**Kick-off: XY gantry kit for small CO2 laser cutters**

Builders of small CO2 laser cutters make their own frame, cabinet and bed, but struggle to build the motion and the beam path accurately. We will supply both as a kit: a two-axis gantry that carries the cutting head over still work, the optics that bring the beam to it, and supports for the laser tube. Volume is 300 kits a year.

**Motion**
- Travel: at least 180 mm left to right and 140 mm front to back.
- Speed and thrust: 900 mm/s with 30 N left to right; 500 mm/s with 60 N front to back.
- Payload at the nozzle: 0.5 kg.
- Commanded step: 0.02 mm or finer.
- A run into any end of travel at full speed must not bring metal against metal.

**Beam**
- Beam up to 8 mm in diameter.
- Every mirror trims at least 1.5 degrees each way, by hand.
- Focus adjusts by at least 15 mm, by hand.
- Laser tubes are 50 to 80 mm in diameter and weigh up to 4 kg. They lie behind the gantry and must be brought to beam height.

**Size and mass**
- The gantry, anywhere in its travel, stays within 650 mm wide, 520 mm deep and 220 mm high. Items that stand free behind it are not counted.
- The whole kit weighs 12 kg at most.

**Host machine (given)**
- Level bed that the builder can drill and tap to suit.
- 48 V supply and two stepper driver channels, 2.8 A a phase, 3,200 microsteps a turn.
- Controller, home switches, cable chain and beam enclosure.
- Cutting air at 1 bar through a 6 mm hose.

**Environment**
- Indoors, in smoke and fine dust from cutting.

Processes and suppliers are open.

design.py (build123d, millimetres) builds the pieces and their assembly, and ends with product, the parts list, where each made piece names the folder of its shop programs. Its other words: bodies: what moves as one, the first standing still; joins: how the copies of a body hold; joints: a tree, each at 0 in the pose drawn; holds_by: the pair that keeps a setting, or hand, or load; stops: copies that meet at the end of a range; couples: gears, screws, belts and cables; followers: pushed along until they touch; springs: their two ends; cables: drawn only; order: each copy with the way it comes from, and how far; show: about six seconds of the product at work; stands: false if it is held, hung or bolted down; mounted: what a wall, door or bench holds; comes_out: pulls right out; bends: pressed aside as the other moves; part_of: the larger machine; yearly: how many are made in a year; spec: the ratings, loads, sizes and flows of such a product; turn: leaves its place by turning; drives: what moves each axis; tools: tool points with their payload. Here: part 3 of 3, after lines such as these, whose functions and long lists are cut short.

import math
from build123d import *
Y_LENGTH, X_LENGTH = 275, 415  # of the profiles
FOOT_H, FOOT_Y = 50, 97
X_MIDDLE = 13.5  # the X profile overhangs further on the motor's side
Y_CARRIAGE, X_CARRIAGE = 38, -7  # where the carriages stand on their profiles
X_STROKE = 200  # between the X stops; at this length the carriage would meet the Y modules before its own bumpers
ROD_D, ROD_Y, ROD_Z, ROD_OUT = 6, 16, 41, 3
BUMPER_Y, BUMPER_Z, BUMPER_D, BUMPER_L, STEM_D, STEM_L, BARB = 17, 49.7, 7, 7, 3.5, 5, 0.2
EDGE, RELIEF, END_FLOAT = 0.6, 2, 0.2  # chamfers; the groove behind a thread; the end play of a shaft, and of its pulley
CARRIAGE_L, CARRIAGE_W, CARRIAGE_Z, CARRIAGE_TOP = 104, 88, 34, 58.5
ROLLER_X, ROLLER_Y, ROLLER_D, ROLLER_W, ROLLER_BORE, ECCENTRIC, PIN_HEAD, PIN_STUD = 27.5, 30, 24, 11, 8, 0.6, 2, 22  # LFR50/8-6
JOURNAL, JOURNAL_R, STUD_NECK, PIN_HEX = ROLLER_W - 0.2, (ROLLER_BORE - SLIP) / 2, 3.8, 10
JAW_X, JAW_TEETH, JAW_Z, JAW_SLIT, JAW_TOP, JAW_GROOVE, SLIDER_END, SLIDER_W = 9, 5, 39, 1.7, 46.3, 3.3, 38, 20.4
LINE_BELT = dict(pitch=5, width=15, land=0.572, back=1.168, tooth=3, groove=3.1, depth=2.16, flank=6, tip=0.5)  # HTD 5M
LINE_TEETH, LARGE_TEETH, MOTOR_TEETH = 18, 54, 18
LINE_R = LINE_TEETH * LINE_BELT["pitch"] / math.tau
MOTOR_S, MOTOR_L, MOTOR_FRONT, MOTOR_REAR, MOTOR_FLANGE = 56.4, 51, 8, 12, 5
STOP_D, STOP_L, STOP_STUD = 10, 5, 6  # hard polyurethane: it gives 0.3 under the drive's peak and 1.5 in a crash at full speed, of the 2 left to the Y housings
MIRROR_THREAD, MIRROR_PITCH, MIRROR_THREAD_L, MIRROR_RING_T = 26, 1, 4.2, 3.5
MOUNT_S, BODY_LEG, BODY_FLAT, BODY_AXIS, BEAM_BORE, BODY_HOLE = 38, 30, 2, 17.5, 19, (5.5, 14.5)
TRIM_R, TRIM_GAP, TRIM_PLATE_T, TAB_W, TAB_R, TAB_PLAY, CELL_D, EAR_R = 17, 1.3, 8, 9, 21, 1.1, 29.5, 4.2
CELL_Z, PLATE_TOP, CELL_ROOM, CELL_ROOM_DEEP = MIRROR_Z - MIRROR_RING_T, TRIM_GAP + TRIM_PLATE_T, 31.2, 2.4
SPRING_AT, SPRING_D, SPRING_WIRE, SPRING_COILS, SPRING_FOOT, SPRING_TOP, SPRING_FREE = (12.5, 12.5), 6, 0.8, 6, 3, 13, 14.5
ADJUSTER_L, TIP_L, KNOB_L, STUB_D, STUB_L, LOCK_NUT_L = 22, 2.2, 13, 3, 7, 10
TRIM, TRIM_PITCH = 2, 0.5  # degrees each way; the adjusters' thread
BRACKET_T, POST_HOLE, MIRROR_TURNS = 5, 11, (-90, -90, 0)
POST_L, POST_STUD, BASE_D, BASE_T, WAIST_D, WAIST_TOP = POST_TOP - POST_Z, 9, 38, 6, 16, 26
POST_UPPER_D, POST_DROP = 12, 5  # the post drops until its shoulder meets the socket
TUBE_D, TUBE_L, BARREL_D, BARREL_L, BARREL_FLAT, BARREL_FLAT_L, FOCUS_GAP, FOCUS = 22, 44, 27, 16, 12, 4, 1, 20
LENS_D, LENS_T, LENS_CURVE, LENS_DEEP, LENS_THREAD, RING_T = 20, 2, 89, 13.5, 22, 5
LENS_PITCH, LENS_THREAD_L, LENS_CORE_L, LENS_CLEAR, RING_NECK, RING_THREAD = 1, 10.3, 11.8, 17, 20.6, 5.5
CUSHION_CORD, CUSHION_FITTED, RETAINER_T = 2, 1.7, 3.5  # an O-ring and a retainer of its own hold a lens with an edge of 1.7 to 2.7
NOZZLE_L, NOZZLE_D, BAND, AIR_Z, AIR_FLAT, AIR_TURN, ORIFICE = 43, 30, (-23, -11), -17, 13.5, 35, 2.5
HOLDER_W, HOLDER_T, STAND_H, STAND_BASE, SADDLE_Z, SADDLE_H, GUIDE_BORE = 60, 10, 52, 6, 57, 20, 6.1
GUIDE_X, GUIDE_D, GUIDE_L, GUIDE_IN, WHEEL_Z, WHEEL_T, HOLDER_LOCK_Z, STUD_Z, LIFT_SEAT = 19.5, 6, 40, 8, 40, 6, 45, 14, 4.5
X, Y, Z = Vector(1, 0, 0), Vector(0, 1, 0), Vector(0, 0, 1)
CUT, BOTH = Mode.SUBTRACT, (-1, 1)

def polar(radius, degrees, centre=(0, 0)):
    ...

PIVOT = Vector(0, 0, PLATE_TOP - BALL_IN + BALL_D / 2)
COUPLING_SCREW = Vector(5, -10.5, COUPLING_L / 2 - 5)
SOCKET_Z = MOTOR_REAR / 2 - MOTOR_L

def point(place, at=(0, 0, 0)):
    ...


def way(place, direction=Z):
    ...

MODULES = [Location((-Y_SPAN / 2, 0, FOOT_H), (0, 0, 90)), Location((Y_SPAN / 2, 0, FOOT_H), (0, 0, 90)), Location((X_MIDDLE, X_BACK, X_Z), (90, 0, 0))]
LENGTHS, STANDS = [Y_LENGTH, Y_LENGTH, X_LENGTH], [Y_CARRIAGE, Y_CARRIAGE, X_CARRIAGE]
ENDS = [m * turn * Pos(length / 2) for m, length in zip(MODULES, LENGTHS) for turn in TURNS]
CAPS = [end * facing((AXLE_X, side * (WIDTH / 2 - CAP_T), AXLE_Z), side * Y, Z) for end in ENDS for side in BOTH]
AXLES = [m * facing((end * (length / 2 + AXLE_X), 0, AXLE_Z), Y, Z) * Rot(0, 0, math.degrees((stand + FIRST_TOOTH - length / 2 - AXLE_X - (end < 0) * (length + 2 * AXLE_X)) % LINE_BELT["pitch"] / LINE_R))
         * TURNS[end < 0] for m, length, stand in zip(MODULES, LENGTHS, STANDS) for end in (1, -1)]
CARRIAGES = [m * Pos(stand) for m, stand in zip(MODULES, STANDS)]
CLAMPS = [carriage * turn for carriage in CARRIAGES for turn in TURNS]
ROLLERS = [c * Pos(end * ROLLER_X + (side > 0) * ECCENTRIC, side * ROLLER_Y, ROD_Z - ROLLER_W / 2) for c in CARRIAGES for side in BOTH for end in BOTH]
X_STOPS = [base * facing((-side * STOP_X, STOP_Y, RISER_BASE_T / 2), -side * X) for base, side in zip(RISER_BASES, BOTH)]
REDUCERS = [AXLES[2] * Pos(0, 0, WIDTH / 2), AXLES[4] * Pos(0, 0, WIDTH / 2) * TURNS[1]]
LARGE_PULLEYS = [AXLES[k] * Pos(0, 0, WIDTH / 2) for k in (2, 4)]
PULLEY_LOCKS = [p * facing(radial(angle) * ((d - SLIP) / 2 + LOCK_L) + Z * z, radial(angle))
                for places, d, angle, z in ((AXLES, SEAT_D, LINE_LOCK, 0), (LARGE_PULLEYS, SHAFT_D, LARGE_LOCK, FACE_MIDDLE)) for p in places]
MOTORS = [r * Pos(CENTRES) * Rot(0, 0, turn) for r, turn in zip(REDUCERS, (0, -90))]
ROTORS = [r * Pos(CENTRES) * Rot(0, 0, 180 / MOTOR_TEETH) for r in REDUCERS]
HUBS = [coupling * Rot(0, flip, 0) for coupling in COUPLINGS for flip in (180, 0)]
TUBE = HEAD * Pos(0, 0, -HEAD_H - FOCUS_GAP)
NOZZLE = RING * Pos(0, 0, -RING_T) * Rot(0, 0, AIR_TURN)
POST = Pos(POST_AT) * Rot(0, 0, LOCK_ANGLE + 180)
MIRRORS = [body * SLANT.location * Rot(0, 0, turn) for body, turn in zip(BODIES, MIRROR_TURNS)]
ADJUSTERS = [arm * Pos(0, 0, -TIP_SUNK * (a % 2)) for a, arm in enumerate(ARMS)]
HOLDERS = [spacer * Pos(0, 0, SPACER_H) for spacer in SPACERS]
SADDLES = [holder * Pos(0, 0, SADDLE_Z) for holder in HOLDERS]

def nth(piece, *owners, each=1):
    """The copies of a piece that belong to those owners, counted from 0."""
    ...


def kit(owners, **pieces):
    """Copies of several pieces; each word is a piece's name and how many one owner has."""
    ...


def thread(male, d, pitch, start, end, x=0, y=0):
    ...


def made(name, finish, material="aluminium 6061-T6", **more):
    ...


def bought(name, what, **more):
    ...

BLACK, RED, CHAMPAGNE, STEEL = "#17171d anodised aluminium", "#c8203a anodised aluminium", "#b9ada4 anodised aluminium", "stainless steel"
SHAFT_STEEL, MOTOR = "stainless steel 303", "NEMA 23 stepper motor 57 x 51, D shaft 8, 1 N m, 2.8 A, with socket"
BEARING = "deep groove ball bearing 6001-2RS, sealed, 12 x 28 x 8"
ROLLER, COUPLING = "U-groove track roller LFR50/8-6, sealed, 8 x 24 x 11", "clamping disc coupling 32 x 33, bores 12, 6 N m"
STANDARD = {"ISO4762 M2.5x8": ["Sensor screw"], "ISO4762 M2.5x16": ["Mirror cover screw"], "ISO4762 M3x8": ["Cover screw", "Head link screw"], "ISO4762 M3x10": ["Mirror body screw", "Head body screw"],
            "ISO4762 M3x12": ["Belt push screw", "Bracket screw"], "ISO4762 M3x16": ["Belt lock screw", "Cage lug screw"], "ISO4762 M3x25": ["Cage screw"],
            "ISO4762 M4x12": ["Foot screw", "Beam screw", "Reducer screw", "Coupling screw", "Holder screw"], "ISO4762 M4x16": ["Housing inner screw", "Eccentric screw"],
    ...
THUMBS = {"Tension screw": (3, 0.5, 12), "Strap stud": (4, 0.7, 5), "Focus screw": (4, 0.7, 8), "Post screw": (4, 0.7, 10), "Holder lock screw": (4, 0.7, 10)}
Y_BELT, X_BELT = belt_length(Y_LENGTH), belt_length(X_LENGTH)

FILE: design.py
PIECES = {name: entry for piece in [
    *[made(name, CHAMPAGNE, "aluminium 6063-T6") for name in ("Y profile", "X profile")],
    *[made(name, "chrome", "hardened shaft steel") for name in ("Y rod", "X rod")],
    *[made(name, BLACK) for name in ("End housing", "Bearing cap", "End cover", "Belt anchor", "Belt slider", "Foot", "Riser base", "Riser", "Reducer plate", "Motor plate",
                                     "Reducer cage", "Head mirror body", "Mirror cover", "Mirror bracket", "Post base", "Head body", "Head link", "Head bracket", "Holder spacer", "Holder stand", "Saddle")],
    *[made(name, STEEL, SHAFT_STEEL) for name in ("Idler shaft", "Left shaft", "Right shaft", "X shaft", "Cross shaft", "Eccentric bush")],
    *[made(name, RED) for name in ("Line pulley", "Line flange", "Large pulley", "Large flange", "Motor pulley", "Adjuster knob", "Height wheel")],
    *[made(name, "#6db6f5 rubber", "silicone") for name in ("Bumper", "Strap")],
    *[made(name, "zinc steel", "mild steel S235") for name in ("Y nut bar", "X nut bar")],
    made("Carriage", BLACK, threads=[thread(False, 5, 0.8, ROD_Z + ROLLER_W / 2, CARRIAGE_TOP, end * ROLLER_X, -ROLLER_Y) for end in BOTH]),
    made("Roller axle", STEEL, SHAFT_STEEL, threads=[thread(True, 5, 0.8, JOURNAL + RELIEF, PIN_STUD)]),
    made("Mirror body", BLACK, threads=[thread(False, 5, 0.8, -MOUNT_S / 2, MOUNT_S / 2, POST_HOLE - BODY_AXIS, POST_HOLE - BODY_AXIS)]),
    made("Mirror post", STEEL, SHAFT_STEEL, threads=[thread(True, 5, 0.8, POST_L + RELIEF, POST_L + POST_STUD)]),
    made("Mirror plate", RED, threads=[thread(False, MIRROR_THREAD, MIRROR_PITCH, CELL_Z, CELL_Z + MIRROR_THREAD_L),
                                       *[thread(False, 4, TRIM_PITCH, PLATE_TOP, TRIM_GAP, *polar(TRIM_R, a)) for a in (0, 90)]]),
    made("Mirror ring", RED, threads=[thread(True, MIRROR_THREAD, MIRROR_PITCH, 0, MIRROR_RING_T)]),
    made("Mirror spring", STEEL, "stainless steel 304"),
    made("Adjuster", "brass", "brass C360", threads=[thread(True, 4, TRIM_PITCH, TIP_L, ADJUSTER_L)]),
    made("Lock nut", "brass", "brass C360", threads=[thread(False, 4, TRIM_PITCH, 0, LOCK_NUT_L)]),
    made("Lens tube", BLACK, threads=[thread(False, LENS_THREAD, LENS_PITCH, -BARREL_L, LENS_THREAD_L - BARREL_L)]),
    made("Lens retainer", BLACK, threads=[thread(True, LENS_THREAD, LENS_PITCH, 0, RETAINER_T)]),
    made("Lens ring", RED, threads=[thread(True, LENS_THREAD, LENS_PITCH, RELIEF, RING_THREAD), thread(True, LENS_THREAD, LENS_PITCH, -RING_T - RELIEF, -RING_T - RING_THREAD)]),
    made("Nozzle", BLACK, threads=[thread(False, LENS_THREAD, LENS_PITCH, 0, -LENS_THREAD_L)]),
    *[bought(name, size, finish=STEEL) for size, names in STANDARD.items() for name in names],
    *[bought(name, f"knurled thumb screw M{d} x {length}, with collar, head 10 x 7.5", material=SHAFT_STEEL, finish=STEEL, grams=4, threads=[thread(True, d, pitch, 0, -length)])
      for name, (d, pitch, length) in THUMBS.items()],
    bought("X stop", "stop buffer 10 x 5, polyurethane rubber 90 Shore A on a 1 mm steel plate, stud M3 x 6", material="TPU", finish="black rubber", grams=1.3,
           threads=[thread(True, 3, 0.5, 0, -STOP_STUD)]),
    bought("Lens O-ring", "ORING 17x2", material="silicone", finish="black rubber"),
    bought("Line key", "parallel key DIN6885 A 5 x 5 x 16, steel C45", material="steel C45", finish="bright steel", grams=2.9),
    bought("Reducer key", "parallel key DIN6885 A 4 x 4 x 10, steel C45", material="steel C45", finish="bright steel", grams=1.1),
    bought("Anchor screw", "low-head cap screw DIN 7984 M4 x 8", material="stainless steel 304", finish=STEEL, grams=1.4, threads=[thread(True, 4, 0.7, 0, -8)]),
    bought("Lift screw", "cap screw DIN 912 M4 x 40, threaded to the head", material="stainless steel 304", finish=STEEL, grams=4.2, threads=[thread(True, 4, 0.7, 0, -40)]),
    bought("Bearing inner ring", BEARING, material="bearing steel 100Cr6", finish="ground steel", grams=7),
    bought("Bearing outer ring", BEARING, material="bearing steel 100Cr6", finish="ground steel", grams=15),
    bought("Roller inner ring", ROLLER, material="bearing steel 100Cr6", finish="ground steel", grams=6),
    bought("Roller outer ring", ROLLER, material="bearing steel 100Cr6", finish="ground steel", grams=19),
    bought("Y belt", f"timing belt round-tooth 5 mm, 15 wide, steel cords, open, {Y_BELT} long", material="rubber", finish="black rubber", grams=42, flexible=True),
    bought("X belt", f"timing belt round-tooth 5 mm, 15 wide, steel cords, open, {X_BELT} long", material="rubber", finish="black rubber", grams=61, flexible=True),
    bought("Reducer belt", "timing belt round-tooth 3 mm, 12 wide, endless, 237 long, 79 teeth", material="rubber", finish="black rubber", grams=6.3, flexible=True),
    bought("Motor caps", MOTOR, material="die-cast aluminium", finish="aluminium", grams=120),
    bought("Motor stator", MOTOR, material="laminated steel", finish="black paint", grams=330),
    bought("Motor rotor", MOTOR, material="steel", finish="ground steel", grams=170),
    bought("Motor plug", "keyed plug, 4 poles, 2.5 mm pitch, 3 A, on the motor's lead", material="PA6", finish="black plastic", grams=0.6),
    bought("Coupling hub", COUPLING, material="aluminium", finish="#27745f anodised aluminium", grams=24,
           threads=[{"male": False, "d": 4, "pitch": 0.7, "from": [-0.5, COUPLING_SCREW.Y, COUPLING_SCREW.Z], "to": [-11, COUPLING_SCREW.Y, COUPLING_SCREW.Z]}]),
    bought("Coupling discs", COUPLING, material="stainless steel", finish=STEEL, grams=7),
    bought("Mirror", "molybdenum laser mirror 25 x 3", material="molybdenum", finish="chrome", grams=15),
    bought("Lens", "zinc selenide lens 20 mm, plano-convex, f 63.5 mm, edge 2 mm", material="glass", finish="clear", grams=3.8),
    bought("Air elbow", "push-in elbow M5, 6 mm tube, mini, 10 bar", material="brass", finish="nickel", grams=8, threads=[thread(True, 5, 0.8, 0, -4)]),
] for name, entry in piece.items()}

PROFILES, BELT_NAMES = ["Y profile-1", "Y profile-2", "X profile-1"], ["Y belt-1", "Y belt-2", "X belt-1"]
ROD_NAMES = nth("Y rod", 0, each=4) + nth("X rod", 0, each=2)
NUT_BAR_NAMES = nth("Y nut bar", 0, each=4) + nth("X nut bar", 0, each=2)
SHAFT_NAMES = ["Left shaft-1", "Idler shaft-1", "Right shaft-1", "Idler shaft-2", "X shaft-1", "Idler shaft-3"]
BODY_NAMES, MOUNT_BODIES = ["Mirror body-1", "Mirror body-2", "Head mirror body-1"], ["post", "gantry", "head"]


def on_carriage(*modules):
    return kit(modules, Carriage=1, Roller_inner_ring=4, Roller_axle=2, Eccentric_bush=2, Eccentric_screw=2, Belt_anchor=2, Belt_slider=2,
               Anchor_screw=4, Belt_push_screw=4, Belt_lock_screw=2)


def on_shaft(*ends):
    return [SHAFT_NAMES[e] for e in ends] + kit(ends, Line_pulley=1, Line_flange=2, Pulley_screw=1, Bearing_inner_ring=2) + nth("Line key", *[e // 2 for e in ends if e % 2 == 0])


def on_mount(k):
    return [BODY_NAMES[k], *kit([k], Mirror_cover=1, Mirror_cover_screw=2, Mirror_spring=1)]


def put(copies, direction, travel):
    return {"put": [copies] if isinstance(copies, str) else copies, "from": list(direction), "travel": travel}


def group(name, steps, direction, travel):
    return [{"group": name, "steps": steps}, put("@" + name, direction, travel)]


def belt_steps(m):
    """Beside the carriage, the sliders are pushed sideways on the belt's lifted ends and laid in the channel; both run in from that end, and the belt runs round with them."""
    module, steps = MODULES[m], [{"put": [BELT_NAMES[m]], "in_place": "threaded"}]
    for c, run in ((2 * m, CARRIAGE_L / 2 + SLIDER_END + 2), (2 * m + 1, CARRIAGE_L / 2 - JAW_X + 2)):
        steps.append({"put": nth("Belt slider", c), "path": [way(module, -run * X), way(module, 15 * Z)]})
    for c in (2 * m, 2 * m + 1):
        steps += [put(nth("Belt anchor", c), way(CLAMPS[c], X), 15), put(nth("Anchor screw", c, each=2), way(module), 15),
                  put(nth("Belt push screw", c, each=2), way(CLAMPS[c], X), 15), put(nth("Belt lock screw", c), way(CLAMPS[c], X), 22)]
    return steps


def flanged(size, k, place, direction, travel):
    """A pulley goes in with both flanges pressed on."""
    flanges = [put(flange, way(place, side * Z), 8) for flange, side in zip(nth(f"{size} flange", k, each=2), BOTH)]
    return group(f"{size.lower()} pulley {k + 1}", [{"put": nth(f"{size} pulley", k)}, *flanges], direction, travel)


def end_steps(e):
    end, shaft = ENDS[e], SHAFT_NAMES[e]
    side = way(AXLES[e], Z if e else -Z)
    steps = [put(nth("End housing", e), way(end, X), 20), put(nth("Bumper", e, each=2), way(end, -X), 8), put(nth("Housing screw", e, each=2), way(end, X), 60),
             put(nth("Housing inner screw", e), way(end, X), 60), *flanged("Line", e, AXLES[e], way(end, X), 40)]
    steps += [put(shaft, side, 45)] if e % 2 else group(f"keyed shaft {e // 2 + 1}", [{"put": [shaft]}, put(nth("Line key", e // 2), way(AXLES[e], X), 10)], side, 45)
    for k in (2 * e, 2 * e + 1):
        steps += [put(kit([k], Bearing_inner_ring=1, Bearing_outer_ring=1), way(CAPS[k]), 65), put(nth("Bearing cap", k), way(CAPS[k]), 60), put(nth("Cap screw", k, each=3), way(CAPS[k]), 60)]
    return [*steps, put(nth("Pulley screw", e), way(PULLEY_LOCKS[e]), 25)]


def reducer_steps(r):
    out = way(REDUCERS[r])
    back = way(REDUCERS[r], -Z)
    motor = [{"put": kit([r], Motor_caps=1, Motor_stator=1, Motor_rotor=1)}, put(nth("Motor pulley", r), out, 30),
             put(nth("Set screw", 2 * r), way(ROTORS[r], X), 30), put(nth("Set screw", 2 * r + 1), way(ROTORS[r], Y), 30), put(nth("Motor plug", r), way(MOTORS[r], Y), 12)]
    return [put(nth("Reducer plate", r), out, 55), put(nth("Reducer screw", r, each=4), out, 55), put(nth("Reducer key", r), way(LARGE_PULLEYS[r], X), 10),
            *flanged("Large", r, LARGE_PULLEYS[r], out, 45), put(nth("Pulley screw", 6 + r), way(PULLEY_LOCKS[6 + r]), 30), put(nth("Motor plate", r), out, 45),
            {"put": nth("Reducer belt", r), "in_place": "threaded"}, *group(f"motor {r + 1}", motor, back, 75),
            put(nth("Tension screw", r), way(REDUCERS[r], X), 20), put(nth("Motor screw", r, each=4), back, 65),
            put(nth("Reducer cage", r), out, 45), put(nth("Cage screw", r, each=2) + nth("Cage lug screw", r), out, 45)]


def module_steps(m):
    module, length = MODULES[m], LENGTHS[m]
    below = way(module, -Z)
    slide = [{"put": nth("Carriage", m)}, *[put(kit([k], Roller_inner_ring=1, Roller_outer_ring=1), below, 20) for k in range(4 * m, 4 * m + 4)],
             put(kit([m], Roller_axle=2, Eccentric_bush=2), below, 30), put(nth("Eccentric screw", m, each=2), way(module), 25)]
    steps = [{"put": [PROFILES[m]]}, put(ROD_NAMES[2 * m:2 * m + 2], way(module, X), length + 10), put(NUT_BAR_NAMES[2 * m:2 * m + 2], way(module, X), length + 10)]
    if m == 2:
        steps += [put("Sensor nut-1", -X, 15), *group("sensor screw", [{"put": ["Sensor screw-1"]}, put("Sensor nut-2", -Z, 10)], Z, 10)]
    steps += [*group(f"carriage {m + 1}", slide, way(module, X), length + 20), *end_steps(2 * m), *end_steps(2 * m + 1), *belt_steps(m)]
    for e in (2 * m, 2 * m + 1):
        steps += [put(nth("End cover", e), way(ENDS[e], X), 15), put(nth("Cover screw", e, each=4)[:2 if e == 5 else 4], way(ENDS[e], X), 20)]
    if m < 2:
        steps += [put(nth("Foot", m, each=2), below, 20), put(nth("Foot screw", m, each=8), below, 20)]
    return steps + (reducer_steps(m - 1) if m else [])


def mount_steps(k):
    out, front = way(MIRRORS[k]), way(MIRRORS[k], -Z)
    cell = [{"put": nth("Mirror plate", k)}, put(nth("Pivot ball", k), out, 8), put(nth("Mirror spring", k), out, 10), put(nth("Mirror cover", k), out, 20)]
    for a in (2 * k, 2 * k + 1):
        cell += group(f"adjuster {a + 1}", [{"put": nth("Adjuster", a)}, put(nth("Lock nut", a), out, 25), put(nth("Adjuster knob", a), out, 10)], out, 20)
    cell += [put(nth("Mirror", k), front, 12), put(nth("Mirror ring", k), front, 12)]
    return [{"put": [BODY_NAMES[k]]}, *group(f"mirror {k + 1}", cell, out, 10), put(nth("Mirror cover screw", k, each=2), out, 25)]


def riser_steps(r):
    steps = [{"put": nth("Riser", r)}, put(nth("Riser base", r), -Z, 10), put(nth("Riser screw", r, each=4), -Z, 20), put(nth("X stop", r), way(X_STOPS[r]), 8)]
    return [*group(f"riser {r + 1}", steps, Z, 30), put(kit([r], Base_front_screw=2, Base_rear_screw=2), Z, 60)]


def holder_steps(h):
    ends = [(2 * h + i, way(HOLDERS[h], k * X)) for i, k in enumerate(BOTH)]
    top = [{"put": nth("Saddle", h)}, put(nth("Guide pin", h, each=2), -Z, 15), put(nth("Lift screw", h), Z, 55), *[put(nth("Strap stud", i), out, 10) for i, out in ends]]
    return [put(nth("Holder spacer", h), Z, 20), put(nth("Holder stand", h), Z, 20), put(nth("Holder screw", h, each=4), Z, 60), put(nth("Height wheel", h), X, 25), *group(f"saddle {h + 1}", top, Z, 40),
            *[put(nth("Holder lock screw", i), out, 15) for i, out in ends], {"put": nth("Strap", h), "in_place": "opened"}]  # its loops are stretched over the studs


ORDER = [
    *module_steps(0),
    put(kit([0], Coupling_hub=2, Coupling_discs=1), X, 25), put("Cross shaft-1", X, 20), put(kit([1], Coupling_hub=2, Coupling_discs=1), X, 25),
    *group("right Y module", module_steps(1), X, 40),
    *[put(nth("Coupling screw", k), way(hub, X), 20) for k, hub in enumerate(HUBS)],
    *riser_steps(0), *riser_steps(1),
    *group("X module", module_steps(2), Z, 100), put(nth("Beam screw", 0, each=8), Y, 60),
    *group("mirror 2 with bracket", [*mount_steps(1), put("Mirror bracket-1", X, 10), put(nth("Mirror body screw", 0, each=2), X, 15)], -X, 20), put(nth("Bracket screw", 0, each=2), -X, 20),
    put("Head bracket-1", -Y, 15), put(nth("Head bracket screw", 0, each=2), -Y, 30),
    *group("head", [*mount_steps(2), put("Head body-1", -Z, 10), put("Head link-1", -X, 10), put(nth("Head link screw", 0, each=4), -X, 15),
                    *group("lens", [{"put": ["Lens tube-1"]}, put("Lens-1", -Z, 18), put("Lens O-ring-1", -Z, 15), put("Lens retainer-1", -Z, 15),
                                    put("Lens ring-1", -Z, 15), put("Nozzle-1", -Z, 15), put("Air elbow-1", way(NOZZLE, X), 10)], -Z, 50),
                    put("Focus screw-1", X, 12)], -Y, 60),
    put(nth("Head body screw", 0, each=2), -X, 15),
    put("Post base-1", Z, 20), *group("mirror 1 with post", [*mount_steps(0), put("Mirror post-1", -Z, 15)], Z, 45), put("Post screw-1", way(POST, -X), 15),
    *holder_steps(0), *holder_steps(1),
]

Y_ROOM = (Y_LENGTH - CARRIAGE_L) / 2 - BUMPER_L
Y_RANGE = [-Y_ROOM - Y_CARRIAGE, Y_ROOM - Y_CARRIAGE]
X_RANGE = [side * X_STROKE / 2 - X_MIDDLE - X_CARRIAGE for side in BOTH]
SHAFTS = {"Y shaft": ("frame", 2), "left idler": ("frame", 1), "right idler": ("frame", 3), "X shaft": ("gantry", 4), "X idler": ("gantry", 5)}
MOTOR_TORQUE = 1000  # N mm, holding; a third of it is counted on at speed

HOLDING = round(MOTOR_TORQUE * LARGE_TEETH / MOTOR_TEETH / LINE_R)  # N at the belt
TRIMS = [("lean", 1), ("tilt", 1), ("lean", -1), ("tilt", -1), ("lean", 1), ("tilt", -1)]  # what each adjuster sets, and the way that the spring turns it
TRIM_TURN = round(360 * TRIM_R * math.tan(math.radians(TRIM)) / TRIM_PITCH)  # degrees of an adjuster for the whole trim


def hinge(name, on, place):
    return {"name": name, "type": "hinge", "on": on, "moves": name, "at": point(place), "axis": way(place)}


def lead(body, d, finish, points):
    ways = [(Vector(b) - Vector(a)).normalized() for a, b in zip([points[0], *points], [*points[1:], points[-1]])]
    return {"d": d, "finish": finish, "through": [[body, [round(v, 2) for v in p], [round(v, 3) for v in w]] for p, w in zip(points, ways)]}


def knotted(start, course, knot, radius, tail, aside=(0, 0, 0)):
    """Points of a lead: from its plug along a course, once round a knot, and on along its tail."""
    loop = [Vector(knot) + Vector(radius * math.sin(a), -radius * math.cos(a), 0.25 * radius * (math.pi - a)) for a in (k * math.pi / 2 for k in range(5))]
    return [Vector(start), *[Vector(p) + Vector(aside) for p in (*course, *loop, *tail)]]


Y_PLUG, X_PLUG = (Vector(point(motor, (0, MOTOR_S / 2 + 2, SOCKET_Z))) for motor in MOTORS)

product = {
    "name": "Belt-driven XY gantry kit for a CO2 laser cutter",
    "yearly": 300,
    "pieces": PIECES,
    "bodies": {
        "frame": PROFILES[:2],
        "gantry": [*on_carriage(0, 1), "X profile-1", *ROD_NAMES[4:], "X belt-1", "Sensor screw-1", "Mirror bracket-1", *on_mount(1), *NUT_BAR_NAMES[4:], *nth("Cover screw", 4, 5, each=4)[:6],
                   *kit([0, 1], Riser=1, Riser_base=1, X_stop=1, Riser_screw=4, Base_front_screw=2, Base_rear_screw=2, Beam_screw=4, Sensor_nut=1, Bracket_screw=1, Mirror_body_screw=1),
                   *kit([4, 5], End_housing=1, Housing_screw=2, Housing_inner_screw=1, Bumper=2, Bearing_outer_ring=2, Bearing_cap=2, Cap_screw=6, End_cover=1),
                   *kit([1], Reducer_plate=1, Reducer_screw=4, Motor_plate=1, Tension_screw=1, Motor_caps=1, Motor_stator=1, Motor_plug=1, Motor_screw=4, Reducer_belt=1,
                        Reducer_cage=1, Cage_screw=2, Cage_lug_screw=1)],
        "head": [*on_carriage(2), *on_mount(2), *kit([0], Head_bracket=1, Head_bracket_screw=2, Head_body=1, Head_link=1, Head_link_screw=4, Head_body_screw=2, Focus_screw=1)],
        "lens": [*kit([0], Lens_tube=1, Lens=1, Lens_retainer=1, Lens_ring=1, Nozzle=1, Air_elbow=1), "Lens O-ring-1"],
        "Y shaft": [*on_shaft(0, 2), "Cross shaft-1", *kit([0], Large_pulley=1, Large_flange=2), "Reducer key-1", "Pulley screw-7", *kit([0, 1], Coupling_hub=2, Coupling_screw=2, Coupling_discs=1)],
        "left idler": on_shaft(1),
        "right idler": on_shaft(3),
        "X shaft": [*on_shaft(4), *kit([1], Large_pulley=1, Large_flange=2), "Reducer key-2", "Pulley screw-8"],
        "X idler": on_shaft(5),
        **{f"{axis} rotor": kit([r], Motor_rotor=1, Motor_pulley=1, Set_screw=2) for r, axis in enumerate("YX")},
        **{f"roller {k + 1}": nth("Roller outer ring", k) for k in range(12)},
        "post": ["Mirror post-1", *on_mount(0)],
        **{f"mirror {k + 1}": kit([k], Mirror_plate=1, Pivot_ball=1, Mirror=1, Mirror_ring=1, Lock_nut=2) for k in range(3)},
        **{f"adjuster {a + 1}": kit([a], Adjuster=1, Adjuster_knob=1) for a in range(6)},
        **{f"saddle {h + 1}": kit([h], Saddle=1, Guide_pin=2, Lift_screw=1, Strap_stud=2, Strap=1) for h in (0, 1)},
        **{f"wheel {h + 1}": nth("Height wheel", h) for h in (0, 1)},
    },
    "joins": [
        *[[rod, PROFILES[k // 2], "crimp"] for k, rod in enumerate(ROD_NAMES)],
        *[[f"Bumper-{k + 1}", f"End housing-{k // 2 + 1}", "press"] for k in range(12)],
        *[[f"Bearing inner ring-{k + 1}", SHAFT_NAMES[k // 2], "press"] for k in range(12)],
        *[[f"{size} flange-{k + 1}", f"{size} pulley-{k // 2 + 1}", "press"] for size, count in (("Line", 12), ("Large", 4)) for k in range(count)],
        *[[f"Pivot ball-{k}", f"Mirror plate-{k}", "press"] for k in (1, 2, 3)],
        *[[f"Coupling hub-{k + 1}", shaft, "clamp"] for k, shaft in enumerate(("Left shaft-1", "Cross shaft-1", "Cross shaft-1", "Right shaft-1"))],
        *[[f"Adjuster knob-{k}", f"Adjuster-{k}", "press"] for k in range(1, 7)],
        *[[f"Guide pin-{k + 1}", f"Saddle-{k // 2 + 1}", "press"] for k in range(4)],
        *[[f"Motor plug-{k}", f"Motor caps-{k}", "press"] for k in (1, 2)],  # a plug that its contacts and ribs hold in the socket
    ],
    "joints": [
        {"name": "Y", "type": "slide", "on": "frame", "moves": "gantry", "at": [0, Y_CARRIAGE, FOOT_H + ROD_Z], "axis": [0, 1, 0], "range": Y_RANGE},
        {"name": "X", "type": "slide", "on": "gantry", "moves": "head", "at": point(CARRIAGES[2], (0, 0, ROD_Z)), "axis": [1, 0, 0], "range": X_RANGE},
        {"name": "focus", "type": "turn-slide", "on": "head", "moves": "lens", "at": point(TUBE), "axis": [0, 0, -1],
         "range": {"slide": [-FOCUS_GAP, FOCUS - FOCUS_GAP], "turn": [-180, 180]}, "comes_out": True, "holds_by": ["Focus screw-1", "Lens tube-1"]},
        *[hinge(name, on, AXLES[e]) for name, (on, e) in SHAFTS.items()],
        hinge("Y rotor", "frame", ROTORS[0]), hinge("X rotor", "gantry", ROTORS[1]),
        *[hinge(f"roller {k + 1}", "gantry" if k < 8 else "head", place) for k, place in enumerate(ROLLERS)],
        {"name": "post", "type": "turn-slide", "on": "frame", "moves": "post", "at": point(POST), "axis": [0, 0, 1], "range": {"slide": [-POST_DROP, 10], "turn": [-180, 180]}, "comes_out": True,
         "holds_by": ["Post screw-1", "Mirror post-1"]},
        # A mirror's plate turns a little as it leans, because one tip stays in its vee
        *[{"name": f"mirror {k + 1}", "type": "ball", "on": on, "moves": f"mirror {k + 1}", "at": point(MIRRORS[k], PIVOT), "axis": way(MIRRORS[k]),
           "range": {"tilt": [-TRIM, TRIM], "lean": [-TRIM, TRIM], "turn": [-TRIM / 2, TRIM / 2]}} for k, on in enumerate(MOUNT_BODIES)],
        # An adjuster trims as far each way as it goes in; turned further back, it leaves its seat and comes out
        *[{"name": f"adjuster {a + 1}", "type": "screw", "on": f"mirror {a // 2 + 1}", "moves": f"adjuster {a + 1}", "at": point(place), "axis": way(place), "pitch": TRIM_PITCH,
           "range": [-TRIM_TURN, 360 * (PLATE_TOP + LOCK_NUT_L) / TRIM_PITCH], "comes_out": True, "holds_by": [f"Lock nut-{a + 1}", f"Adjuster-{a + 1}"]} for a, place in enumerate(ADJUSTERS)],
        *[{"name": f"saddle {h + 1}", "type": "slide", "on": "frame", "moves": f"saddle {h + 1}", "at": point(SADDLES[h]), "axis": [0, 0, 1], "range": [STAND_H - SADDLE_Z, 15], "comes_out": True,
           "holds_by": [f"Holder lock screw-{2 * h + 1}", f"Guide pin-{2 * h + 1}"]} for h in (0, 1)],
        *[hinge(f"wheel {h + 1}", "frame", HOLDERS[h] * Pos(0, 0, WHEEL_Z)) for h in (0, 1)],
    ],
    "stops": [{"joint": "Y", "at": Y_RANGE[1], "between": ["Carriage-2", "Bumper-5"]}, {"joint": "Y", "at": Y_RANGE[0], "between": ["Carriage-2", "Bumper-7"]},
              {"joint": "X", "at": X_RANGE[0], "between": ["Carriage-3", "X stop-1"]}, {"joint": "X", "at": X_RANGE[1], "between": ["Carriage-3", "X stop-2"]}],
    "couples": [
        *[{"follows": f"{axis} shaft", "drive": axis, "ratio": 360 / LINE_TEETH / LINE_BELT["pitch"], "between": [f"Line pulley-{e}", f"Belt slider-{e}"], "belt": BELT_NAMES[e // 2]}
          for axis, e in (("Y", 1), ("Y", 3), ("X", 5))],
        *[{"follows": idler, "drive": shaft, "ratio": 1, "between": [f"Line pulley-{2 * m + 2}", f"Line pulley-{2 * m + 1}"], "belt": BELT_NAMES[m]}
          for m, (idler, shaft) in enumerate((("left idler", "Y shaft"), ("right idler", "Y shaft"), ("X idler", "X shaft")))],
        *[{"follows": f"{axis} rotor", "drive": f"{axis} shaft", "ratio": LARGE_TEETH / MOTOR_TEETH, "between": [f"Motor pulley-{r + 1}", f"Large pulley-{r + 1}"], "belt": f"Reducer belt-{r + 1}"}
          for r, axis in enumerate("YX")],
        *[{"follows": f"roller {k + 1}", "drive": "Y" if k < 8 else "X", "between": [f"Roller outer ring-{k + 1}", ROD_NAMES[k // 2]], "friction": True} for k in range(12)],
        *[{"follows": f"saddle {h}", "drive": f"wheel {h}", "ratio": -0.7 / 360, "between": [f"Lift screw-{h}", f"Height wheel-{h}"]} for h in (1, 2)],
    ],
    "bends": [[BELT_NAMES[k // 2], f"Belt slider-{k + 1}"] for k in range(6)],  # an open belt bends round its pulleys as the sliders carry its ends along
    "followers": [{"joint": f"mirror {a // 2 + 1}.{tilt}", "between": [f"Adjuster-{a + 1}", BODY_NAMES[a // 2]], "toward": toward} for a, (tilt, toward) in enumerate(TRIMS)],
    "springs": [{"copy": f"Mirror spring-{k + 1}", "from": [f"mirror {k + 1}", point(MIRRORS[k], (*SPRING_AT, SPRING_FOOT))], "to": [on, point(MIRRORS[k], (*SPRING_AT, SPRING_TOP))]}
                for k, on in enumerate(MOUNT_BODIES)],
    "drives": [{"joint": "Y", "by": ["Motor stator-1", "Motor rotor-1"], "rated": HOLDING // 3, "peak": HOLDING, "speed": 500},
               {"joint": "X", "by": ["Motor stator-2", "Motor rotor-2"], "rated": HOLDING // 3, "peak": HOLDING, "speed": 900}],
    "tools": [{"on": "Nozzle-1", "at": point(NOZZLE, (0, 0, -NOZZLE_L)), "payload_kg": 0.5}],
    # Supply: one rail, 48 V, 4 A, from the host machine's cabinet, which also holds the controller, both drivers, the home switch inputs and the stop button that cuts the rail.
    # Y motor: the host's Y chopper driver, 2.8 A a phase, by four single leads of 0.5 mm2 from the motor's plug.
    # X motor: the host's X chopper driver, 2.8 A a phase, by a sheathed cable of 4 x 0.5 mm2 from the motor's plug, for the host's cable chain.
    # The kit has no brake, encoder, sensor, fan or board; the host's home switches slide to any place in the profiles' side slots.
    # The host fuses the rail, earths the frame, clamps both leads and encloses the beam.
    "cables": [
        *[lead("frame", 1.5, colour + " plastic", knotted(Y_PLUG + X * k, [Y_PLUG + Y * 5, (186, 208, 150), (166, 212, 166)], (154, 221, 172), -5, [(144, 233, 182)], (k / 2, k / 3, k / 2)))
          for colour, k in (("black", -3.6), ("green", -1.2), ("red", 1.2), ("blue", 3.6))],
        lead("gantry", 5, "black rubber", knotted(X_PLUG, [X_PLUG + Y * 7, (240, 104, 108)], (222, 112, 97), -7, [(228, 136, 82), (224, 152, 68)])),
    ],
    "order": ORDER,
    "show": [{"move": {"X": -100, "Y": -110}, "seconds": 1.2}, {"move": {"X": 90}, "seconds": 0.9}, {"move": {"Y": 30}, "seconds": 0.8}, {"move": {"X": -100}, "seconds": 0.9},
             {"move": {"Y": -110}, "seconds": 0.8}, {"move": {"X": 90, "Y": 30}, "seconds": 1}, {"move": {"X": 0, "Y": 0}, "seconds": 0.6}],
    "stands": False,
    "part_of": "CO2 laser cutter",
    "mounted": [*nth("Foot", 0, each=4), "Post base-1", *nth("Holder spacer", 0, 1)],
    "spec": {
        "grams": 10600,
        "volts": 48,
        "work": [{"drive": f"{axis} rotor", "by": "motor", "out": axis, "travel": round(high - low, 1), "newtons": newtons, "rated": MOTOR_TORQUE // 3}
                 for axis, (low, high), newtons in (("Y", Y_RANGE, 60), ("X", X_RANGE, 30))],
        "flows": [{"of": "air", "bar": 1, "in": point(NOZZLE, (AIR_FLAT + 8.5, 0, AIR_Z + 14)), "out": point(NOZZLE, (0, 0, 1 - NOZZLE_L)), "bore": 2}],
    },
}
